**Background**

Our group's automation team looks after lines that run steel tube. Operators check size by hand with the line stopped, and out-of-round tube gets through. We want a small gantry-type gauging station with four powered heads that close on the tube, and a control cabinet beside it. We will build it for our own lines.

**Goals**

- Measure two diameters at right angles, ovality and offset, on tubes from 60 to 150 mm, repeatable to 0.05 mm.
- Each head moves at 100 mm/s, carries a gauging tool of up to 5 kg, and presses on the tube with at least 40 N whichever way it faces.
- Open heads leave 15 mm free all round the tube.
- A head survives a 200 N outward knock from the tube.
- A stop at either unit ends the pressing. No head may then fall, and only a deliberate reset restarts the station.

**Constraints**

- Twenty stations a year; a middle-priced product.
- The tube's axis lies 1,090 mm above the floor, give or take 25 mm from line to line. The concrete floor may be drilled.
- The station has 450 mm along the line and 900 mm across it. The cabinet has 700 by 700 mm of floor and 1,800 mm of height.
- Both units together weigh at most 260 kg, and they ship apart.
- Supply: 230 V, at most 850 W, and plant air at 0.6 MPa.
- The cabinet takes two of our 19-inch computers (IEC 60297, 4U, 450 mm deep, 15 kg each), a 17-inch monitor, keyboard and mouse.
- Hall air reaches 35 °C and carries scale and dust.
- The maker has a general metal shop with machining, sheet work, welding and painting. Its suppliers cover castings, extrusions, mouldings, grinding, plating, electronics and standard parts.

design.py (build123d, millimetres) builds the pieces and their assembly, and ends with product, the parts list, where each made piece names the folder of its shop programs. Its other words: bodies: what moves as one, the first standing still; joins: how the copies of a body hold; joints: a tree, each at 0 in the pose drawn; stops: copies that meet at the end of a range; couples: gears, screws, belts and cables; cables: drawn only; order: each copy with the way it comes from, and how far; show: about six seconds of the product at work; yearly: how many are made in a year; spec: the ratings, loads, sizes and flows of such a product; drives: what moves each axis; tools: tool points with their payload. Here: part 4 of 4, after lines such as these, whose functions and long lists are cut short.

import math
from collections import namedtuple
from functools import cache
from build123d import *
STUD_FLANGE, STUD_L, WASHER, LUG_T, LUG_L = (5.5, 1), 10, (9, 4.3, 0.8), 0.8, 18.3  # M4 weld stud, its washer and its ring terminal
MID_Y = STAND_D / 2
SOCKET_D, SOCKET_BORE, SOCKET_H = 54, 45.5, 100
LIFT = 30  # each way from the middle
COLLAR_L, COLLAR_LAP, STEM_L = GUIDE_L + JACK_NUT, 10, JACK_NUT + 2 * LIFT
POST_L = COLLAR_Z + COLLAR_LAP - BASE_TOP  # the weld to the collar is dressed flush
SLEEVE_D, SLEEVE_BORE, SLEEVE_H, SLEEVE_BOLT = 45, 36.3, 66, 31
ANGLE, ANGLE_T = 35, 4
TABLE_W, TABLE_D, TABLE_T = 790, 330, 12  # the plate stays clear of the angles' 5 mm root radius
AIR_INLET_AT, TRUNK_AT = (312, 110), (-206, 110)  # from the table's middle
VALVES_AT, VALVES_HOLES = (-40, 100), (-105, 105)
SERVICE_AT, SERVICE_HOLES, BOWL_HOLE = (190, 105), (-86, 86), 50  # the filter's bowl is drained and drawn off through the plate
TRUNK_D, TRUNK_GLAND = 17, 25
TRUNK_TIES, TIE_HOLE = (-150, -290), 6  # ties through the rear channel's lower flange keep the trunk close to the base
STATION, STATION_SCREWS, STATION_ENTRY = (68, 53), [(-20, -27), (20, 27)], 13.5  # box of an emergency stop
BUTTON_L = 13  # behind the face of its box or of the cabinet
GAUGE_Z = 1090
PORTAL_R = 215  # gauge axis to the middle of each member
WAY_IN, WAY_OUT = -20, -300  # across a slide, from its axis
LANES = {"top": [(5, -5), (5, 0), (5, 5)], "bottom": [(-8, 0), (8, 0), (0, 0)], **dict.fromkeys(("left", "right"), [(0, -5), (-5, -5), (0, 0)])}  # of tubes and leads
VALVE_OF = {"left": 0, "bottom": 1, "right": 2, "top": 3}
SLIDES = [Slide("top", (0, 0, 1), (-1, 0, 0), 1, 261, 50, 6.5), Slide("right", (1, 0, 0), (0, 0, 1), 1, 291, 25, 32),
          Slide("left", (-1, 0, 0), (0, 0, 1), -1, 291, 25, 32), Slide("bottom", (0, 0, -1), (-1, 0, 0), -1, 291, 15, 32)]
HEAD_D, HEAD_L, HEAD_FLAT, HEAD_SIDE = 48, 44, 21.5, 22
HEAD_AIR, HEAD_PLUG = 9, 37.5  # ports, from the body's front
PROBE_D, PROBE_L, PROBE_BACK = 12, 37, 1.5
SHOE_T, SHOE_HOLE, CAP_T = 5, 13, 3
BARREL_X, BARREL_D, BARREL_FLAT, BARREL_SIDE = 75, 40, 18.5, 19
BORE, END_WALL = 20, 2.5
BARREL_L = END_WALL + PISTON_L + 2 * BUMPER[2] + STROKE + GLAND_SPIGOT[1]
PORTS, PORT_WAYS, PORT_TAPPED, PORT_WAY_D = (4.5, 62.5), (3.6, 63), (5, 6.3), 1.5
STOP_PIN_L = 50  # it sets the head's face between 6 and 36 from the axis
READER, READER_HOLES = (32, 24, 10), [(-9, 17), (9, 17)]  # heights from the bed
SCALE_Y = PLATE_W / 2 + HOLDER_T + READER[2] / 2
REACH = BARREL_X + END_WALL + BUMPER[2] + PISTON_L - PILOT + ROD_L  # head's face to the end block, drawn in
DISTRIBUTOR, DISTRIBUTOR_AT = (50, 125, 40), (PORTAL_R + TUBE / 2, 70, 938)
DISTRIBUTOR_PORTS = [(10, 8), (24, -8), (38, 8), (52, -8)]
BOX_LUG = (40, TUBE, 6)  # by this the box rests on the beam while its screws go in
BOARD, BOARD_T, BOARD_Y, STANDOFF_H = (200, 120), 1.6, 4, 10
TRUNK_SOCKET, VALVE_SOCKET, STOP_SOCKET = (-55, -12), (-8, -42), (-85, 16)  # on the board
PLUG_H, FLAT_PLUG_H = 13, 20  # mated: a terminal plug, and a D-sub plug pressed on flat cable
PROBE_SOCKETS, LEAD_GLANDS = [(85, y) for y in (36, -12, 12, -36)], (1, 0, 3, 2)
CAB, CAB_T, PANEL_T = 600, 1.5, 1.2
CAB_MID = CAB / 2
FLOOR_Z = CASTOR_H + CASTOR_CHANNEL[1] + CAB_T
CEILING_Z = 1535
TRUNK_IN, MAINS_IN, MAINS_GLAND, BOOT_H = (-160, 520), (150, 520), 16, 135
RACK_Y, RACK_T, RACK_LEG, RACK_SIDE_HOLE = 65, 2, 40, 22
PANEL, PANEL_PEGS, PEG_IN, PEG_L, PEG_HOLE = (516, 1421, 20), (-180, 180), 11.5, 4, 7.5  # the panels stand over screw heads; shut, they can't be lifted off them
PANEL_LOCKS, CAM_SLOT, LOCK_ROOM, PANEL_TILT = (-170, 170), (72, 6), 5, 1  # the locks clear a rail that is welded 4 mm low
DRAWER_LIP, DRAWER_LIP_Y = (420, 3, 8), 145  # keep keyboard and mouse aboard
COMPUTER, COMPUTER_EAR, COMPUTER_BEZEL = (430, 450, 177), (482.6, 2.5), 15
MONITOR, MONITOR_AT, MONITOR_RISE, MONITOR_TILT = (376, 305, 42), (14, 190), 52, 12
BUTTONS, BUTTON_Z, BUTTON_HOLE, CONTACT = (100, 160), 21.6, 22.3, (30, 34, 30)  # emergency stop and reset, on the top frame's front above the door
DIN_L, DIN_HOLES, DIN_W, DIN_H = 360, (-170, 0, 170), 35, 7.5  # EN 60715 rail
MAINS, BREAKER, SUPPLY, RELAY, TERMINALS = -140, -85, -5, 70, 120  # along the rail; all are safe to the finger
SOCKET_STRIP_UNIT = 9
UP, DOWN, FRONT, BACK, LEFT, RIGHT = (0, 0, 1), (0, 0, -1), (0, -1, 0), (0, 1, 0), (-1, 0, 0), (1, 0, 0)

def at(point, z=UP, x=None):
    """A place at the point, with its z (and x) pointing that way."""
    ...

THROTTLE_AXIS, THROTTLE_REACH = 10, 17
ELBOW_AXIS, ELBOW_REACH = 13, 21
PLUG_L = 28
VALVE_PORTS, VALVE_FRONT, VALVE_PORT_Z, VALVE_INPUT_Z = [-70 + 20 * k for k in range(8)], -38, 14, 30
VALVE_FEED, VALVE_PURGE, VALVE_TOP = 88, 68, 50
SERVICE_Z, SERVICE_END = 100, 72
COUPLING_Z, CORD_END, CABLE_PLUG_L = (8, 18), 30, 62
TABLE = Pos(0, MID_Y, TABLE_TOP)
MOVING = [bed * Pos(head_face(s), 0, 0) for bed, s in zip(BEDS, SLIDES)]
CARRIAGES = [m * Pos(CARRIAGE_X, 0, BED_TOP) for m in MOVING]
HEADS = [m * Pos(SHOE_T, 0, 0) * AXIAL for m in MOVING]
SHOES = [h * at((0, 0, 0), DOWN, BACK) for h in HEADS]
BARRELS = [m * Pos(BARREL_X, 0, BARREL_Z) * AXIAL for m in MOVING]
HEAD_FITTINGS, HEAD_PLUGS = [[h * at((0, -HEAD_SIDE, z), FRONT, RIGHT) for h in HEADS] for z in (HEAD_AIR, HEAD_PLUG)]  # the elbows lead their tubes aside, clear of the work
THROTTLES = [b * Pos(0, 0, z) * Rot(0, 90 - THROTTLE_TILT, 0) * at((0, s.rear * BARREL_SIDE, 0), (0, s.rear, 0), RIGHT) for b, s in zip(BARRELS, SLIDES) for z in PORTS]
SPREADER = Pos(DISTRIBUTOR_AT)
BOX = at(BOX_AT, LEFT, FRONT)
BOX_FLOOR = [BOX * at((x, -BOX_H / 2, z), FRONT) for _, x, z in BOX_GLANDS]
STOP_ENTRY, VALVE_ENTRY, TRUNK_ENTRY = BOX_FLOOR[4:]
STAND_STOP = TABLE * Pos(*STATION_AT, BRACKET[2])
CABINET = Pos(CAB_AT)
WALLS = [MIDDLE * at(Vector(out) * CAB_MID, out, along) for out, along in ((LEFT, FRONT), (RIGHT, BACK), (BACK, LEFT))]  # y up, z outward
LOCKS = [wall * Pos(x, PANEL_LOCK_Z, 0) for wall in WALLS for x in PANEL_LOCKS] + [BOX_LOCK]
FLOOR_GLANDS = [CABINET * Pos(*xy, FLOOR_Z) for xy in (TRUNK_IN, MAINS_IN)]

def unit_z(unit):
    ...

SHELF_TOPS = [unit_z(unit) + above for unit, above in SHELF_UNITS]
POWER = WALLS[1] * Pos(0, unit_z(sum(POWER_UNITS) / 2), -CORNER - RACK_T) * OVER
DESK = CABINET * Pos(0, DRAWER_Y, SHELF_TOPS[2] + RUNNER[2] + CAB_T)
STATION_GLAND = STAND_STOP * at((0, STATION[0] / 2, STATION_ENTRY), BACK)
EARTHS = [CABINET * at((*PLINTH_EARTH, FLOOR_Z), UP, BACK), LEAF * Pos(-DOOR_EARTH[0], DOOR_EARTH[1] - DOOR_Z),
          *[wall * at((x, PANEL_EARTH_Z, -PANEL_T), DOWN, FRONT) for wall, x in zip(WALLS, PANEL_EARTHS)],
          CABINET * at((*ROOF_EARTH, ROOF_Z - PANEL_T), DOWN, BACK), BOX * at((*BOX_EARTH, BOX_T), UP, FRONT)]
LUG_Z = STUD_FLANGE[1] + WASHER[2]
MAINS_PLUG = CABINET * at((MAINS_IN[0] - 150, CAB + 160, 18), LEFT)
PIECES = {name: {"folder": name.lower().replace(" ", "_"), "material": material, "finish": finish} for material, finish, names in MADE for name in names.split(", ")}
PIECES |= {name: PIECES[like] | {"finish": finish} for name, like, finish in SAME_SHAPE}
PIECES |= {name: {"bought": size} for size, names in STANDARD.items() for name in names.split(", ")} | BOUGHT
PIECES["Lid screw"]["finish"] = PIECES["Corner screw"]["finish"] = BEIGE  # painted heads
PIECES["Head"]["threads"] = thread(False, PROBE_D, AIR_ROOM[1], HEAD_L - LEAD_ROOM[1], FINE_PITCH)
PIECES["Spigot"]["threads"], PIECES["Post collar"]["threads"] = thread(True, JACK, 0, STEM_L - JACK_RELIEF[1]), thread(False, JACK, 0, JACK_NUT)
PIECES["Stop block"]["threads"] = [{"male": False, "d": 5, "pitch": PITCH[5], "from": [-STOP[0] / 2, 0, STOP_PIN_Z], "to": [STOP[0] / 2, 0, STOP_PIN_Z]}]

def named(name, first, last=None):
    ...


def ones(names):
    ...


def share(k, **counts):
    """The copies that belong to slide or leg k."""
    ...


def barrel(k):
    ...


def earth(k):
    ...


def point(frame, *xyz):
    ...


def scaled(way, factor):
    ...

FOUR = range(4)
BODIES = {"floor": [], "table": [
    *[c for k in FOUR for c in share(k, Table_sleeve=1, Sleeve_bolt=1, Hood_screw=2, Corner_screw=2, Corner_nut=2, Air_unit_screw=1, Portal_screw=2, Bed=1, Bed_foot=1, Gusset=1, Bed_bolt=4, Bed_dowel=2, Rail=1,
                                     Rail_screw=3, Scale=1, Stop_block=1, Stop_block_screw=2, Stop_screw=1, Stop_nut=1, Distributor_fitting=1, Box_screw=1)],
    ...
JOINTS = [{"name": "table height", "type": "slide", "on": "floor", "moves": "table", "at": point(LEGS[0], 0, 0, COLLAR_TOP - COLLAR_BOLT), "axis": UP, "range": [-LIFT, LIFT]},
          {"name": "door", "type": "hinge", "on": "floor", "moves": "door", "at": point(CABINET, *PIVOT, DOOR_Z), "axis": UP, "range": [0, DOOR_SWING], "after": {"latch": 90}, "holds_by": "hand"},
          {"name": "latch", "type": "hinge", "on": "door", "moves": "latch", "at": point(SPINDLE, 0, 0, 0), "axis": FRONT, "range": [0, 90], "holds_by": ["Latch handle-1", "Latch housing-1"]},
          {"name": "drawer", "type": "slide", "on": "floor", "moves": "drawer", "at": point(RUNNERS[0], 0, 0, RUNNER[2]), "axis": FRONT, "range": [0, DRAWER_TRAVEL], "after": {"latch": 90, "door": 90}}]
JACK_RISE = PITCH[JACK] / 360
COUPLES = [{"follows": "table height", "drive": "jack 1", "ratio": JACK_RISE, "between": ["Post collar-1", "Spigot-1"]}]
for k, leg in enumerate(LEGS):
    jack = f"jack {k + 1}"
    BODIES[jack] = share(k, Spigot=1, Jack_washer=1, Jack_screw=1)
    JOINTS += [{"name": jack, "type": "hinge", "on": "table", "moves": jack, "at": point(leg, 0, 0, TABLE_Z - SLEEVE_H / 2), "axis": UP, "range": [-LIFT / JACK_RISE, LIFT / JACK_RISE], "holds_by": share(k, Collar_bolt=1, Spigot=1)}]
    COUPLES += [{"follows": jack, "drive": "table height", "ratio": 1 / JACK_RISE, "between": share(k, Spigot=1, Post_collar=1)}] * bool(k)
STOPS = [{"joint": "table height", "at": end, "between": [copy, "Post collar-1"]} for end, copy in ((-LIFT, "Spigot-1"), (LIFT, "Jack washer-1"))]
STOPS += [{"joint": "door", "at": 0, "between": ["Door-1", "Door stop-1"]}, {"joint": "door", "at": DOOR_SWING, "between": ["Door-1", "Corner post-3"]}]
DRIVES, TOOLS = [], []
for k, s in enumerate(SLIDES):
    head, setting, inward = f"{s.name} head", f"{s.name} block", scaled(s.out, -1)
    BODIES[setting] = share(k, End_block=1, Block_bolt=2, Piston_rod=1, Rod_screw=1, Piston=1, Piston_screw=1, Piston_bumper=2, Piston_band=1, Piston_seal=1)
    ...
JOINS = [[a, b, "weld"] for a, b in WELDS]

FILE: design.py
PRESSED = {"Table plate-1": named("Portal dowel", 1, 2), "Side box-1": named("Standoff", 1, 6), "Box lid-1": named("Lid nut", 1, 2), "Power panel-1": named("DIN nut", 1, 3),
           "Plinth-1": ["Hinge nut-1"], "Top frame-1": ["Hinge nut-2", *share(0, Roof_nut=4)], "Roof-1": share(1, Roof_nut=4) + share(0, Fan_nut=16),
           **{f"Hood end-{k + 1}": share(k, Corner_nut=4) for k in (0, 1)}, **{f"Castor channel-{k + 1}": share(k, Castor_nut=8) for k in (0, 1)},
           **{member: share(k, Bed_dowel=2) for k, member in enumerate(ones("Portal beam, Right upright, Left upright, Portal bar"))}}
JOINS += [[copy, seat, "press"] for seat, held in PRESSED.items() for copy in held]
for k in FOUR:
    JOINS += [[copy, f"Slide plate-{k + 1}", "press"] for copy in share(k, Plate_dowel=3)] + [[*share(k, Rod_wiper=1, Cylinder_gland=1), "press"], [*share(k, Scale=1, Bed=1), "glue"]]
    JOINS += [[copy, f"Piston-{k + 1}", "glue"] for copy in share(k, Piston_bumper=2, Piston_screw=1)]  # anaerobic sealant locks the screw and shuts its hole against the air
JOINS += [[f"Cable bush-{n}", member, "snap"] for n, member in enumerate(ones("Left upright, Left upright, Right upright, Right upright, Portal beam"), 1)]
JOINS += [[*share(k, Panel_catch=1, Cabinet_panel=1), "magnet"] for k in range(len(WALLS))]
JOINS += [[copy, "DIN rail-1", "clamp"] for copy in ones("Mains terminals, Breaker, Power supply, Safety relay, Terminal block")]  # each by its own spring clip
JOINS += [["Monitor-1", "Shelf-4", "rests"], ["Keyboard-1", "Drawer-1", "rests"], ["Mouse-1", "Drawer-1", "rests"], ["Network switch-1", "Computer-2", "rests"],
          ["Trunk boot-1", "Trunk gland-1", "glue"], ["Key ring-1", "Key-1", "linked"],
          ["Stop contact-1", "Stop button-2", "snap"], ["Reset contact-1", "Reset button-1", "snap"],
          ["Key-1", "Lock barrel-7", "snap"]]  # the sprung tumblers hold the turned key


def put(names, way=None, travel=None, **more):
    return {"put": [names] if isinstance(names, str) else names, **({"from": way, "travel": travel} if way else {}), **more}


def group(name, *steps):
    return {"group": name, "steps": list(steps)}


def leg_steps(name, count, skip=0):
    return [put(named(name, skip + 1, skip + 2 * count), RIGHT, 20), put(named(name, skip + 2 * count + 1, skip + 4 * count), LEFT, 20)]


def earth_steps(k, way):
    return [put(copy, way, 14) for copy in earth(k)[1:]]


def frame_steps(long, short):
    return [put(f"{long}-1"), put(f"{short}-1", LEFT, 60), put(f"{short}-2", RIGHT, 60), put(f"{long}-2", BACK, 60)]


def slide_steps(k):
    s = SLIDES[k]
    out, inward, up, down, side = s.out, scaled(s.out, -1), s.up, scaled(s.up, -1), (0, -s.rear, 0)

    def add_(way, travel, **counts):
        return put(share(k, **counts), way, travel)

    def seal(**counts):
        return put(share(k, **counts), in_place="opened")

    crown, back = share(k, Piston_bumper=2)
    return [group(f"{s.name} piston", put(share(k, Piston=1)), put(back, out, 5), add_(out, 6, Piston_rod=1), add_(inward, 20, Piston_screw=1), put(crown, inward, 5), seal(Piston_seal=1), seal(Piston_band=1)),
            group(f"{s.name} gland", put(share(k, Cylinder_gland=1)), seal(Gland_seal=1), seal(Rod_seal=1), add_(out, 6, Rod_wiper=1)),
            group(f"{s.name} cylinder", put(barrel(k)), put(f"@{s.name} piston", out, 75), put(f"@{s.name} gland", out, 130), add_(out, 14, Gland_screw=4), add_(BACK, 8, Throttle=2)),
            group(f"{s.name} probe head", put(share(k, Head=1)), add_(inward, 45, Probe=1), add_(out, 20, Probe_nut=1), add_(side, 12, Probe_connector=1), add_(side, 8, Head_fitting=1),
                  add_(inward, 8, Head_shoe=1), add_(inward, 14, Shoe_screw=2), add_(out, 5, Head_cap=1), add_(out, 12, Cap_screw=2)),
            group(f"{s.name} slide", put(share(k, Slide_plate=1)), add_(up, 12, Plate_dowel=3), add_(down, 5, Stop_dog=1), add_(up, 20, Dog_screw=2), put(f"@{s.name} cylinder", up, 10), put(f"@{s.name} probe head", up, 10),
                  add_(down, 16, Barrel_screw=2, Head_screw=2), add_(BACK, 5, Reader_holder=1), add_(BACK, 14, Holder_screw=2), add_(BACK, 5, Scale_reader=1), add_(BACK, 20, Reader_screw=2)),
            group(f"{s.name} stop", put(share(k, Stop_screw=1)), add_(out, STOP_PIN_L, Stop_nut=1)),
            group(f"{s.name} bed", put(share(k, Bed=1)), add_(BACK, 10, Bed_foot=1), add_(down, 70, Gusset=1), add_(up, 30, Rail=1, Carriage=1, Carriage_ends=1), add_(down, 20, Rail_screw=3), add_(up, 5, Scale=1),
                  add_(up, 30, Stop_block=1), add_(down, 20, Stop_block_screw=2), put(f"@{s.name} stop", inward, STOP_PIN_L), put(f"@{s.name} slide", up, 30), add_(up, 45, Carriage_screw=4),
                  add_(out, 70, End_block=1), add_(down, 24, Block_bolt=2), add_(out, 34, Rod_screw=1))]


def way_out(names, *moves, **more):
    return put(names, path=moves, **more)


def panel_steps(k, out):
    # A panel is set over its two screw heads, tilted in and locked with the key; its cams, which are fitted on the bench, go on last here
    inward = scaled(out, -1)
    return [group(f"catch {k + 1}", put(share(k, Panel_catch=1)), put(share(k, Catch_nut=1), inward, 20)), put(f"@catch {k + 1}", out, 55), put(share(k + len(WALLS), Catch_nut=1), inward, 14),
            group(f"panel {k + 1}", put(share(k, Cabinet_panel=1)), put(f"Earth stud-{k + 3}", inward, 22), *earth_steps(k + 2, inward), put(share(k, Lock_barrel=2), out, 30), put(share(k, Lock_nut=2), inward, 28)),
            way_out(f"@panel {k + 1}", (0, 0, PEG_L + 0.2), scaled(out, 40), turn={"at": point(WALLS[k], 0, FLOOR_Z, 0), "axis": (-out[1], out[0], 0), "angle": PANEL_TILT}),
            *[way_out(f"Lock cam-{n + 1}", scaled(inward, 55), (0, 0, 450), turn={"at": point(LOCKS[n], 0, 0, 0), "axis": out, "angle": turn}) for n, turn in ((2 * k, -90), (2 * k + 1, 90))]]


def caged(name, side_nuts, inward, ear_nuts=(), way=None):
    steps = [put(name), put([f"Cage nut-{n}" for n in side_nuts], inward, 45)]
    return group(f"{name} with nuts", *steps, *[put([f"Cage nut-{n}" for n in ear_nuts], way, 45)] * bool(ear_nuts))


CABINET_ORDER = [
    *[group(f"castor channel {k + 1}", put(share(k, Castor_channel=1)), put(share(k, Castor_nut=8), UP, 45), put(share(k, Foot_boss=2), DOWN, 10)) for k in (0, 1)],
    group("top frame", put("Top frame-1"), way_out("Hinge nut-2", (0, 0, 5), (0, 40, 0), (0, 0, 70)),
          way_out(["Roof nut-1", "Roof nut-3"], (0, 0, -5), (0, 40, 0), (0, 0, 20)), way_out(["Roof nut-2", "Roof nut-4"], (0, 0, -5), (0, -40, 0), (0, 0, 20))),
    group("cabinet frame", put("Plinth-1"), put("Hinge nut-1", DOWN, 80), *[put(f"@castor channel {n}", DOWN, 80) for n in (1, 2)], put(named("Corner post", 1, 4), UP, 20),
          put(ones("Door stop, Earth stud"), UP, 15), put(named("Depth rail", 1, 3), LEFT, 50), put(named("Depth rail", 4, 6), RIGHT, 50), put("Depth rail-7", BACK, 50),
          put("@top frame", UP, 20), put("Door stop-2", DOWN, 15)),
    put("@cabinet frame"), put([c for k in FOUR for c in share(k, Castor_fork=1, Castor_wheel=1)], DOWN, 40), put(named("Castor screw", 1, 16), DOWN, 14),
    *[step for k in FOUR for step in (group(f"foot {k + 1}", put(share(k, Levelling_foot=1)), put(share(k, Foot_nut=1), UP, 30)), put(f"@foot {k + 1}", DOWN, 50))],
    way_out(named("Panel screw", 1, 2), (0, 0, 10), (-40, 0, 0)), way_out(named("Panel screw", 3, 4), (0, 0, 10), (40, 0, 0)), way_out(named("Panel screw", 5, 6), (0, 0, 10), (0, 40, 0)),
    put(named("Panel nut", 1, 6), DOWN, 80), *earth_steps(0, UP), put(ones("Trunk gland, Cord gland"), UP, 14), put(["Trunk gland nut-2", "Cord gland nut-1"], DOWN, 80), put("Trunk boot-1", UP, 12),
    put(["Stop button-2", "Reset button-1"], FRONT, 16), put(named("Button nut", 1, 2), BACK, 40), put(["Stop contact-1", "Reset contact-1"], BACK, 40),
    caged("Rack upright-3", (1, 2, 3), RIGHT, (45,), FRONT), caged("Rack upright-4", (10, 11, 12), LEFT, (44,), FRONT), caged("Cable strip-1", (13, 14, 15), RIGHT),
    caged("Rack upright-1", (4, 5, 6), RIGHT, (36, 37, 40, 41), BACK), caged("Rack upright-2", (7, 8, 9), LEFT, (38, 39, 42, 43), BACK),
    *[put(f"@{name} with nuts", FRONT, 560) for name in ("Rack upright-3", "Rack upright-4", "Cable strip-1")],
    group("drawer", put("Drawer-1"), put(named("Drawer lip", 1, 2), UP, 10), put("Drawer pull-1", FRONT, 10), put(named("Drawer screw", 5, 6), BACK, 12)),
    group("keyboard shelf", put("Shelf-3"), put(share(0, Runner=2, Runner_slider=2), UP, 25), put(named("Runner screw", 1, 4), DOWN, 12), put("@drawer", UP, 25), put(named("Drawer screw", 1, 4), UP, 12)),
    put(["Shelf-1", "Shelf-2"], FRONT, 560), put("@keyboard shelf", FRONT, 560), put("Shelf-4", FRONT, 560), *[put(f"@Rack upright-{n} with nuts", FRONT, 120) for n in (1, 2)],
    put([*named("Cage nut", 16, 23), *named("Upright screw", 1, 6), *named("Upright screw", 13, 15)], LEFT, 60), put([*named("Cage nut", 24, 35), *named("Upright screw", 7, 12)], RIGHT, 60),
    *[way_out(share(k, Shelf_shim=8), (0, 0, -36), scaled(inward, 50), (0, -600, 0)) for k, inward in enumerate((RIGHT, LEFT))],
    way_out(named("Shelf screw", 1, 8), (50, 0, 0), (0, 0, -20), (0, -600, 0)), way_out(named("Shelf screw", 9, 16), (-50, 0, 0), (0, 0, -20), (0, -600, 0)),
    group("power panel", put("Power panel-1"), put(named("DIN nut", 1, 3), RIGHT, 5), put("DIN rail-1", LEFT, 20), put(named("DIN screw", 1, 3), LEFT, 14),
          put(ones("Mains terminals, Breaker, Power supply, Safety relay, Terminal block"), BACK, DIN_L)),  # each snaps on, and comes off, from the front
    way_out("@power panel", (-120, 0, 0), (0, -600, 0)), way_out(named("Shelf screw", 17, 20), (-130, 0, 0), (0, -600, 0)),
    put("Socket strip-1", BACK, 70), put(named("Rack screw", 9, 10), BACK, 70), put("Mains plug-1", UP, 20),
    *[put(share(k, Computer=1, Wide_window=1, Narrow_window=1, Flap_lock=1), FRONT, 520) for k in (0, 1)], put(named("Rack screw", 1, 8), FRONT, 80),
    way_out("Monitor-1", (0, 0, 50), (0, -360, 0)), way_out(ones("Keyboard, Mouse"), (0, 0, DRAWER_LIP[2] + 2), (0, -280, 0)), way_out("Network switch-1", (0, 0, 3), (0, -280, 0)),
    group("door", put("Door-1"), put([*share(0, Weld_stud=10, Glass_ledge=2), "Earth stud-2"], BACK, 24), put(ones("Glass, Glass gasket"), BACK, 30), put(named("Glass retainer", 1, 2), BACK, 16),
          put(named("Stud washer", 1, 10), BACK, 14), put(named("Stud nut", 1, 10), BACK, 14), *earth_steps(1, BACK),
          put(ones("Latch housing, Latch handle"), FRONT, 50), put("Latch clamp-1", BACK, 16), put(named("Latch screw", 1, 2), BACK, 12)),
    put("Hinge washer-1", FRONT, 30), put("@door", FRONT, 60), way_out("Hinge screw-1", (0, 0, 80), (0, 41, 0), (90, 0, 0)), way_out("Hinge screw-2", (0, 0, -80), (0, 41, 0), (90, 0, 0)),

    put("Hinge lock nut-1", DOWN, 70), way_out("Hinge lock nut-2", (0, 0, 10), (0, 40, 0), (0, 0, 70)),
    way_out("Latch cam-1", (0, 9, 0), (-120, 0, 0)),  # it is fitted on the bench, and turned once the door hangs
    *[step for k, out in enumerate((LEFT, RIGHT, BACK)) for step in panel_steps(k, out)],
    group("roof", put("Roof-1"), put(named("Fan nut", 1, 16), UP, 5), put([*named("Roof nut", 5, 8), "Earth stud-6"], DOWN, 20), *earth_steps(5, DOWN),
          put(share(0, Fan_frame=4, Fan_rotor=4), DOWN, 20), put(named("Fan guard", 1, 4), DOWN, 5), put(named("Fan screw", 1, 16), DOWN, 50), put("Vent cover-1", UP, 10), put(named("Roof screw", 5, 8), UP, 16)),
    put("@roof", UP, 60), put(named("Roof screw", 1, 4), UP, 16),
]
OVER_ANGLE = scaled(UP, ANGLE - ANGLE_T - TABLE_T + 1)
STAND_ORDER = [
    group("base", *frame_steps("Long channel", "Short channel"), put(named("Foot plate", 1, 4), DOWN, 20), put(named("Post socket", 1, 4), UP, 20), *leg_steps("Bolt boss", 2)),
    put("@base", FRONT, 400),
    *[step for n in range(1, 5) for step in (group(f"post {n}", put(f"Post-{n}"), put(f"Post collar-{n}", UP, 20), put(f"Spigot-{n}", UP, COLLAR_L + LIFT + 5),
                                                   put(f"Jack washer-{n}", DOWN, POST_L), put(f"Jack screw-{n}", DOWN, POST_L)), put(f"@post {n}", UP, SOCKET_H + 5))],
    *leg_steps("Socket bolt", 2), *leg_steps("Collar bolt", 1),
    group("table frame", *frame_steps("Long angle", "Short angle"), put(named("Table sleeve", 1, 4), DOWN, 20), *leg_steps("Bolt boss", 1, 8)),
    put("@table frame", UP, SLEEVE_H + 5), *leg_steps("Sleeve bolt", 1),
    put("Table plate-1", UP, 40), put(named("Table screw", 1, 6), DOWN, 20), put("Air inlet-1", DOWN, 10),
    put(named("Portal dowel", 1, 2), UP, 20), put("Trunk entry-1", UP, 20), put(named("Entry screw", 1, 2), UP, 30),
    group("stop station", put("Stop bracket-1"), put("Stop station-1", UP, 10), put(named("Station screw", 1, 2), DOWN, 12), put("Stop button-1", UP, 16), put("Station gland-1", BACK, 12)),
    put("@stop station", UP, 20), put(named("Bracket screw", 1, 2), UP, 16),
    put(ones("Feed fitting, Air service unit, Valve terminal"), UP, 20), put(named("Air unit screw", 1, 4), UP, 16),
    *[step for k in FOUR for step in slide_steps(k)],
    group("distributor", put("Distributor-1"), put(named("Distributor fitting", 1, 4), LEFT, 10), put("Feed fitting-2", BACK, 10)),
    group("side box", put("Side box-1"), put("Box lug-1", RIGHT, 10), put("Stop strip-1", UP, 12), put("Earth stud-7", LEFT, 80), put(named("Standoff", 1, 6), RIGHT, 12), *earth_steps(6, LEFT),
          put([*named("Lead gland", 1, 5), *ones("Valve socket, Trunk socket")], DOWN, 12), put([*named("Lead gland nut", 1, 5), *ones("Valve socket nut, Trunk gland nut")], UP, 10)),
    group("box lid", put("Box lid-1"), way_out("Lid nut-1", (0, -5, 0), (40, 0, 0)), way_out("Lid nut-2", (0, 5, 0), (40, 0, 0)), put("Lock barrel-7", LEFT, 30), put("Lock nut-7", RIGHT, 28), put("Lock cam-7", RIGHT, 8)),
    group("portal", put("Left upright-1"), put("Portal bar-1", RIGHT, 20), put("Right upright-1", RIGHT, 20), put("Portal beam-1", UP, 70), put(named("Portal foot", 1, 2), DOWN, 20),
          put(named("Cable bush", 1, 2), RIGHT, 12), put(named("Cable bush", 3, 4), LEFT, 12), put("Cable bush-5", DOWN, 12), put(named("Bed dowel", 1, 8), FRONT, 14),
          *[step for k, s in enumerate(SLIDES) for step in (put(f"@{s.name} bed", FRONT, 110), put(share(k, Bed_bolt=4), FRONT, 20))],
          put("@distributor", RIGHT, 70), put(named("Distributor screw", 1, 2), RIGHT, 60),
          put("@side box", LEFT, BOX_LUG[0] + 5), put(named("Box screw", 1, 4), LEFT, 14), put("Amplifier board-1", LEFT, 80), put(named("Board screw", 1, 6), LEFT, 10),
          put("@box lid", LEFT, 40), put(named("Lid washer", 1, 2), LEFT, 20), *[put(f"{name}-{n}", way, 14) for n, way in ((1, BACK), (2, FRONT)) for name in ("Lid spring", "Lid screw")],
          put("Key-1", LEFT, 20), put("Key ring-1", in_place="threaded")),
    put("@portal", UP, 200), put(named("Portal screw", 1, 8), DOWN, 30), put(ones("Valve plug, Trunk plug"), DOWN, 14),
    *[step for k, (out, inward) in enumerate(((LEFT, RIGHT), (RIGHT, LEFT))) for step in (group(f"hood end {k + 1}", put(share(k, Hood_end=1)), put(share(k, Corner_nut=4), inward, 40)), way_out(f"@hood end {k + 1}", OVER_ANGLE, scaled(out, 45)))],
    way_out("Hood side-1", OVER_ANGLE, scaled(FRONT, 45)), way_out("Hood side-2", OVER_ANGLE, scaled(BACK, 45)), put(named("Corner screw", 1, 4), LEFT, 10), put(named("Corner screw", 5, 8), RIGHT, 10), put(named("Hood screw", 1, 8), UP, 14),
]


def via(body, frame, *points):
    """Stations of a cable in that frame; a point may end in the way that the cable runs there."""
    return [(body, Vector(point(frame, *p[:3])), Vector(point(frame, *p[3])) - frame.position if p[3:] else None) for p in points]


def leaves(body, frame, *heights):
    return via(body, frame, *[(0, 0, z, UP) for z in heights])


def enters(body, frame, *heights):
    return via(body, frame, *[(0, 0, z, DOWN) for z in heights])


def cable(d, finish, *runs):
    bodies, places, given = zip(*[station for run in runs for station in run])
    spans, ways = [b - a for a, b in zip(places, places[1:])], [Vector() if way is None else way.normalized() for way in given]
    for k in [k for k, way in enumerate(given) if way is None] * 8:  # between its fixed stations a cable bends as little as it can
        ways[k] = sum(((span.normalized() * 3 - way) / span.length for span, way in zip(spans[k - 1:k + 1], ways[k - 1::2])), Vector()).normalized()
    return {"d": d, "finish": finish, "through": [[body, tuple(here), tuple(way)] for body, here, way in zip(bodies, places, ways)]}


# Rails
#   230 V 10 A: mains plug, cord, mains terminals, breaker, and by the terminals again to the power supply and the socket strip (computers, monitor, four fans, each with its earth core).
#   Earth: from the mains terminals one wire each to the studs of plinth, door, three panels and roof; by the DIN rail, the terminal block and the trunk to the stud in the side box.
#   24 V 2 A: power supply, fuse in the terminal block; from there the safety relay, the network switch, the outputs of computer 1 and, by the trunk, the amplifier board (J1, fuse F1) and the scale readers (J2).
#   24 V 1 A, switched: safety relay, trunk, board (J1, fuse F2), valve cable (J2). Either stop button cuts it on two channels: the stand's (J3, trunk) and the cabinet's lie in series.
#   Then the valves drop back, the dump valve vents and all four heads stop pressing; the relay's signal contact makes computer 1 clear its commands. Only the cabinet's blue button resets the relay.
#   12 V 0.1 A: regulator U1 on the board, for the amplifiers and the probes. Its lamp is for service, with the lid off.
# Loads and inputs
#   Each head: the coil of its 5/2 valve, 42 mA, from drivers Q1 to Q4 by the valve cable; two clear tubes to its throttles. At rest the valve holds the head open, so the soft start fills that side first,
#   and every stroke meters out a full chamber.
#   Each scale reader, 25 mA: grey lead to the valve terminal; tracks A and B by the valve cable, J2, J1 and the trunk to the counter card of computer 1.
#   Each probe: black lead to J4 to J7, amplifier U2, trunk, acquisition card of computer 1. Its purge air: valve (driver Q5), distributor, orange tube.
#   The work's radius at a head is the scale's reading less the probe's gap, so wear of the shoe drops out; both are zeroed on a master mandrel.
#   Dump valve and pressure switch: lead to the valve terminal. Computer 2 keeps the records and serves monitor, keyboard and mouse.
# Trunk (28 cores: 27 for J1, and the earth) and valve cable (18) unplug under the side box; flat cables join their sockets to J1 and J2. In the cabinet the trunk's cores end in screw terminals.
# Each line is one sheath; its cores, its plugs on board, valves and computers, and its ties are left out
BLACK, ORANGE, CLEAR_TUBE, SHEATH, EARTH = "black rubber", "#e2582c plastic", "clear", "#5b5f60 plastic", "#9aa832 plastic"
WORLD, VALVES, SERVICE, PCB = Location(), TABLE * Pos(VALVES_AT), TABLE * Pos(SERVICE_AT), BOX * Pos(0, BOARD_Y, STANDOFF_H + BOARD_T + PLUG_H)
FLAT_Z, CONTACT_Z = FLAT_PLUG_H - PLUG_H, STATION[1] - BUTTON_L
PROBE_LOOPS = [(0, [(-22, 20, 1120)], [(-72, 18, 1050), (-182, 28, 1000), (-256, 40, 1065)]),
               (1, [(82, 20, 1075)], [(-8, 14, 1017), (-144, 14, 985), (-250, 24, 1048)]),
               (2, [(-108, 174, 1062)], [(-135, 110, 1005), (-205, 50, 1006), (-276, 44, 1068)]),
               (3, [(-22, 172, 956)], [(-90, 116, 900), (-175, 84, 888), (-245, 50, 940), (-284, 30, 1040)])]
# The purge tubes bow to the front or the rear, with slack for every setting of end block and stop screw
PURGE_LOOPS = [(1, [(37, 62, 1105), (45, 63, 1093)], [(94, -21, 966), (151, 65, 938)]), (0, [(76, 58, 1049)], [(91, 24, 988), (109, 29, 961), (171, 67, 947)]),
               (3, [(-77, 150, 1042)], [(-62, 180, 948), (0, 176, 914), (95, 168, 913), (165, 130, 926)]), (2, [(51, 142, 1002)], [(114, 182, 972), (176, 131, 946)])]
CABLES = []
for k, s in enumerate(SLIDES):
    head = f"{s.name} head"
    gland, near, far = PROBE_LOOPS[k]
    x, y = PROBE_SOCKETS[k]
    CABLES += [cable(1.2, BLACK, via(head, HEADS[k], (0, 0, PROBE_L + PROBE_BACK - SHOE_T, UP), (0, -5.5, HEAD_PLUG + 1.5, FRONT), (0, 8 - HEAD_SIDE, HEAD_PLUG, FRONT))),
               cable(5, BLACK, leaves(head, HEAD_PLUGS[k], PLUG_L), via(head, WORLD, *near), via("table", WORLD, *far), enters("table", BOX_FLOOR[LEAD_GLANDS[k]], 26, -12),
                     via("table", PCB, (x + 32, y - 16, 4), (x, y, 0, LEFT)))]
    port, near, far = PURGE_LOOPS[k]
    CABLES += [cable(6, ORANGE, via(head, HEAD_FITTINGS[k], (4, 0, ELBOW_AXIS, RIGHT), (ELBOW_REACH, 0, ELBOW_AXIS, RIGHT)), via(head, WORLD, *near), via("table", WORLD, *far), enters("table", SPREADER * at((0, *DISTRIBUTOR_PORTS[port]), LEFT), 22, 4))]
    for j in range(3):  # two tubes, then the reader's lead
        if j < 2:
            start = via(head, THROTTLES[2 * k + j], (4, 0, THROTTLE_AXIS, RIGHT), (THROTTLE_REACH, 0, THROTTLE_AXIS, RIGHT))
            start += via(head, MOVING[k], (BARREL_X + PORTS[j] - 40, s.rear * 54, -27, (0, s.rear, 0)))
        else:
            start = via(head, CARRIAGES[k], (-READER[0] / 2, s.rear * SCALE_Y, 14, LEFT), (-60, s.rear * 35, 18), (-92, s.rear * 56, 26, (0, s.rear, 0)))
        a, b = LANES[s.name][j]
        if s.name == "bottom":
            middle = via("table", WORLD, (a - 15, 198, 935), (a - 45, 216, 875), (a - 58, 213, 800))
        else:
            side = -1 if s.name == "left" else 1
            x, y = side * (PORTAL_R + b), MID_Y + a
            if s.name == "top":
                z = GAUGE_Z + PORTAL_R
                middle = via("table", WORLD, (b - WAY_IN, y, z - 36, UP), (b - WAY_IN, y, z - 26, UP), (30 - WAY_IN, y, z + b, RIGHT), (PORTAL_R - 28, y, z + b, RIGHT), (x, y, z - 28, DOWN))
            else:
                z = GAUGE_Z + WAY_IN
                middle = via("table", WORLD, *[(side * (PORTAL_R - r), y, z + b, (side, 0, 0)) for r in (36, 26)], (x, y, z - 28, DOWN))
            z = GAUGE_Z + WAY_OUT
            middle += via("table", WORLD, (x, y, z + 28, DOWN), *[(side * (PORTAL_R - r), y, z - b, (-side, 0, 0)) for r in (26, 36)])
        end = enters("table", VALVES * at((VALVE_PORTS[2 * VALVE_OF[s.name] + j % 2], 0, VALVE_PORT_Z if j < 2 else VALVE_INPUT_Z), FRONT), *[18 - VALVE_FRONT] * (s.name != "bottom"), -VALVE_FRONT)
        CABLES += [cable(4, CLEAR_TUBE, start, middle, end) if j < 2 else cable(3.5, "grey plastic", start, middle, end)]
CABLES += [
    cable(8, ORANGE, leaves("table", TABLE * Pos(AIR_INLET_AT), 4, 22), via("table", SERVICE, (SERVICE_END + 50, 3, 52, UP), (SERVICE_END, 0, SERVICE_Z, LEFT))),
    cable(8, ORANGE, via("table", SERVICE, (-SERVICE_END, 0, SERVICE_Z, LEFT), (-SERVICE_END - 24, 0, SERVICE_Z, LEFT)), enters("table", VALVES * Pos(VALVE_FEED, 0), VALVE_TOP + 4, VALVE_TOP)),
    cable(8, ORANGE, leaves("table", VALVES * Pos(VALVE_PURGE, 0), VALVE_TOP), via("table", WORLD, (62, 300, 856), (150, 316, 872), (236, 312, 876), (268, 272, 912)),
          enters("table", SPREADER * at((DISTRIBUTOR[0] / 2, DISTRIBUTOR[1], 0), BACK), 24, 4)),
    cable(4, BLACK, via("table", SERVICE, (-56, 0, SERVICE_Z + 45, LEFT), (-96, 14, 112), (-98, 16, 52)), via("table", VALVES, (100, 20, 22, LEFT))),
    cable(8, SHEATH, via("table", VALVES, (-100, 0, 22, LEFT), (-150, -26, 66), (-205, -26, 170), (-238, -16, 280)), enters("table", VALVE_ENTRY, CABLE_PLUG_L + 4, CORD_END)),
    *[cable(1.2, "grey plastic", enters("table", entry, -8, -14), via("table", PCB, (x, y - 12, FLAT_Z, BACK), (x, y, 0, DOWN))) for entry, (x, y) in ((VALVE_ENTRY, VALVE_SOCKET), (TRUNK_ENTRY, TRUNK_SOCKET))],
    cable(5, BLACK, via("table", STAND_STOP, (0, 0, CONTACT_Z, DOWN)), leaves("table", STATION_GLAND, -9, 26), via("table", WORLD, (-308, 190, 858), (-286, 222, 935)), enters("table", STOP_ENTRY, 26, -12),
          via("table", PCB, (-62, -66, 26), (STOP_SOCKET[0], STOP_SOCKET[1] - 24, 24, BACK), (*STOP_SOCKET, 0, DOWN))),
    cable(TRUNK_D, SHEATH, leaves("table", TRUNK_ENTRY, CORD_END, CABLE_PLUG_L + 4), via("table", WORLD, (-280, 298, 940)), enters("table", TABLE * Pos(TRUNK_AT), 34, -16),
          via("table", WORLD, (-167, 300, 641)), via("floor", WORLD, (-23, 360, 529), (94, 360, 314), (108, 362, 170), (30, 362, 50), *[(x, 362, 9, LEFT) for x in TRUNK_TIES], (-560, 400, 9, LEFT), (-885, 436, 9, LEFT)),
          leaves("floor", FLOOR_GLANDS[0], -12, BOOT_H)),
]


def loom(d, finish, *points):
    return cable(d, finish, via("floor", CABINET, *points))


def on_panel(x, y, high, way):
    """A terminal on the power panel."""
    here = POWER * Pos(x, y, high)
    return (*(here.position - CABINET.position), way)


REAR_Y, OUTLET_Y, OUTLET_Z = RACK_Y + COMPUTER[1] - COMPUTER_BEZEL, CAB - RACK_Y + 22, unit_z(SOCKET_STRIP_UNIT) + 5
FIRST, SECOND, KEYS, SCREEN = SHELF_TOPS
LOOP_Z = SECOND + 50  # the leads of keyboard and mouse hang in loops behind computer 2, which pay out the drawer's travel
BOOT_END = (*TRUNK_IN, FLOOR_Z + BOOT_H, UP)


def into_lug(body, k):
    return via(body, EARTHS[k], (LUG_L + 12, 0, LUG_Z + 2, LEFT), (LUG_L, 0, LUG_Z + 2, LEFT))


def earth_wire(k, *points):
    """From an earth way of the mains terminals down to the floor, and on to stud k."""
    start = on_panel(MAINS + 22 - 5 * k, -25, 16, DOWN)
    return via("floor", CABINET, start, (*start[:2], 150, DOWN), *points)


WIRE_Z = FLOOR_Z + 7
CABLES += [
    cable(3, EARTH, earth_wire(0, (215, 432, WIRE_Z)), into_lug("floor", 0)),
    cable(3, EARTH, earth_wire(1, (232, 380, WIRE_Z), (205, 230, WIRE_Z, FRONT)), via("door", CABINET, (135, 60, 135)), into_lug("door", 1)),
    cable(3, EARTH, earth_wire(2, (225, 470, WIRE_Z), (170, 560, WIRE_Z), (0, 575, WIRE_Z, LEFT), (-180, 565, WIRE_Z), (-225, 470, WIRE_Z), (-275, 450, WIRE_Z, LEFT), (-294, 450, 140, UP)), into_lug("floor", 2)),
    cable(3, EARTH, earth_wire(3, (272, 445, WIRE_Z, RIGHT), (294, 450, 140, UP)), into_lug("floor", 3)),
    cable(3, EARTH, earth_wire(4, (238, 475, WIRE_Z), (208, 560, WIRE_Z, BACK), (205, 594, 150, UP)), into_lug("floor", 4)),
    cable(3, EARTH, via("floor", CABINET, on_panel(MAINS + 22, 25, 8, UP), (243, 450, 320), (212, 510, 335), (225, 548, 345), (250, 549, 390, UP), (250, 549, 1480, UP), (228, 548, 1565)), into_lug("floor", 5)),
    cable(3, EARTH, via("table", TRUNK_ENTRY, (-6, 0, -8, DOWN)), via("table", BOX, (-136, -92, 25)), into_lug("table", 6)),
    cable(8, BLACK, via("floor", MAINS_PLUG, (0, 0, -25, DOWN)), via("floor", CABINET, (120, 715, 4, (1, -2, 0)), (150, 590, 4, FRONT)), leaves("floor", FLOOR_GLANDS[1], -40, 24),
          via("floor", CABINET, (192, 489, 183), on_panel(MAINS - 18, -25, 22, UP))),
    loom(5, BLACK, on_panel(MAINS - 18, 25, 22, UP), (226, 428, 338), on_panel(BREAKER, 42.5, 40, DOWN)),
    loom(5, BLACK, on_panel(BREAKER, -42.5, 40, DOWN), (224, 408, 182), on_panel(MAINS + 5, -25, 22, UP)),
    loom(8, BLACK, on_panel(MAINS - 4, 25, 22, UP), (205, 470, 335), (170, 545, 350), (165, 557, 430), (165, 557, OUTLET_Z - 27, UP)),
    loom(5, BLACK, on_panel(MAINS + 12, 25, 22, UP), (238, 380, 340), on_panel(SUPPLY - 35, 45, 22, DOWN)),
    loom(5, BLACK, on_panel(SUPPLY + 35, -45, 22, DOWN), (236, 235, 178), on_panel(TERMINALS - 20, -25, 20, UP)),
    loom(3, BLACK, on_panel(TERMINALS - 20, 25, 20, UP), (226, 212, 330), on_panel(RELAY, 49.5, 45, DOWN)),
    loom(5, BLACK, (BUTTONS[0], BUTTON_L + CONTACT[2], CEILING_Z + BUTTON_Z, BACK), (140, 130, 1520), (205, 350, 1512), (214, 520, 1506), (218, 586, 1430, DOWN), (218, 586, 400, DOWN),
         (196, 510, 326, FRONT), (196, 290, 338), on_panel(RELAY, 49.5, 56, DOWN)),
    loom(4, BLACK, *[(x, BUTTON_L + CONTACT[2] / 2, CEILING_Z + BUTTON_Z, LEFT) for x in (BUTTONS[1] - CONTACT[0] / 2, BUTTONS[0] + CONTACT[0] / 2)]),  # the reset's two cores
    loom(8, BLACK, BOOT_END, (-187, 490, 303), (-223, 460, 238), (-213, 460, 155), (-110, 470, 150), (60, 470, 190), (150, 340, 165), (210, 215, 165), on_panel(TERMINALS, -25, 20, UP)),
    loom(4, BLACK, on_panel(TERMINALS, 25, 20, UP), (195, 260, 345), (130, 480, 345), (40, 552, 365), (-20, 560, 440), (-80, REAR_Y, FIRST + 70, FRONT)),
    loom(10, BLACK, BOOT_END, (-142, 552, 340), (-140, 562, 420), (-150, REAR_Y, FIRST + 80, FRONT)),
    loom(7, BLACK, (150, OUTLET_Y, OUTLET_Z, UP), (140, 545, 610), (95, 522, 622), (62, 516, 570), (85, 545, 490), (130, 548, 462), (170, REAR_Y, FIRST + 70, FRONT)),
    loom(7, BLACK, (90, OUTLET_Y, OUTLET_Z, UP), (40, 548, 625), (100, 560, 720), (170, REAR_Y, SECOND + 70, FRONT)),
    loom(7, BLACK, (-30, OUTLET_Y, OUTLET_Z, UP), (-70, 550, 680), (-20, 548, 870), (20, 545, 1010), (30, 420, 1060), (MONITOR_AT[0] + 15, MONITOR_AT[1] + 80, SCREEN + 60, FRONT)),
    loom(5, BLACK, (-150, OUTLET_Y, OUTLET_Z, UP), (-190, 556, 700), (-205, 548, 1040), (-238, 400, 1130), (-242, 316, 1230), (-225, 300, 1480), (-170, 240, 1570), (-130, 230, 1573, RIGHT)),
    *[loom(4, BLACK, (-10, CAB_MID + y, 1573, RIGHT), (10, CAB_MID + y, 1573, RIGHT)) for y in (-70, 70)],
    loom(4, BLACK, (-70, CAB_MID - 10, 1573, BACK), (-70, CAB_MID + 10, 1573, BACK)),
    loom(7, BLACK, (-20, REAR_Y, SECOND + 130, BACK), (30, 540, 840), (80, 545, 900), (50, 548, 1020), (-10, 420, 1050), (MONITOR_AT[0] - 15, MONITOR_AT[1] + 80, SCREEN + 60, FRONT)),
    loom(5, BLACK, (-60, REAR_Y, FIRST + 130, BACK), (-85, 526, 560), (-110, 524, 600), (-170, 548, 640), (-175, 545, 800), (-150, 470, 880), (-190, 260, 862), (-198, RACK_Y + 115, SECOND + 200, FRONT)),
    loom(5, BLACK, (-60, REAR_Y, SECOND + 130, BACK), (-90, 530, 830), (-110, 460, 872), (-180, 260, 880), (-198, RACK_Y + 115, SECOND + 215, FRONT)),
    loom(4, BLACK, on_panel(TERMINALS + 20, 25, 20, UP), (185, 230, 345), (160, 420, 352), (120, 560, 360), (60, 588, 500), (50, 588, 620), (-40, 530, 850), (-170, 270, 842), (-198, RACK_Y + 115, SECOND + 186, FRONT)),
    *[cable(3.5, BLACK, via("drawer", DESK, (x, y, 7, BACK), (x, DRAWER_LIP_Y, 13, BACK)), via("floor", CABINET, (x, 555, KEYS - 15, DOWN), (port - 60, 570, LOOP_Z, DOWN),
            (port, REAR_Y + 30, LOOP_Z, UP), (port, REAR_Y + 30, SECOND + 80, UP), (port, REAR_Y, SECOND + 110, FRONT))) for x, y, port in ((-60, 35, 25), (140, 15, 75))],
]

OPEN = {f"{s.name} head": -s.extended for s in SLIDES}
SET_UP = {"jack 1": 20 / JACK_RISE, "top block": SLIDES[0].block - SLIDES[1].block}
GAUGING = {f"{s.name} head": SLIDES[1].block - REACH - s.extended - 40 for s in SLIDES}  # closed on a tube of 80 mm
FLOWS = [{"of": "air", "bar": 5, "bore": 4, "in": point(SPREADER, DISTRIBUTOR[0] / 2, DISTRIBUTOR[1] + 10, 0), "out": point(SPREADER, -10, *DISTRIBUTOR_PORTS[0])},
         {"of": "air", "bar": 1, "bore": 1, "in": point(HEAD_FITTINGS[0], ELBOW_REACH - 2, 0, ELBOW_AXIS), "out": point(SHOES[0], 0, 0, SHOE_T - PROBE_BACK / 2)}]
FLOWS += [{"of": "air", "bar": 5, "bore": 1, "in": point(throttle, THROTTLE_REACH - 2, 0, THROTTLE_AXIS), "out": point(BARRELS[1], 0, BORE / 2 - 2, z)}
          for throttle, z in zip(THROTTLES[2:], (END_WALL + 10, BARREL_L - 12))]
product = {
    "name": "Four-head gauging portal with computer cabinet", "yearly": 20,
    "pieces": PIECES, "bodies": BODIES, "joins": JOINS, "joints": JOINTS, "couples": COUPLES, "stops": STOPS, "drives": DRIVES, "tools": TOOLS, "cables": CABLES, "order": CABINET_ORDER + STAND_ORDER,
    "show": [{"move": move, "seconds": 1} for move in (OPEN, SET_UP, GAUGING, OPEN, GAUGING, dict.fromkeys(OPEN | SET_UP, 0))],
    "spec": {"grams": 232000,
             "volts": 230, "watts": 850, "flows": FLOWS, "loads": [{"on": "Head shoe-1", "newtons": 200, "way": UP}]},
}
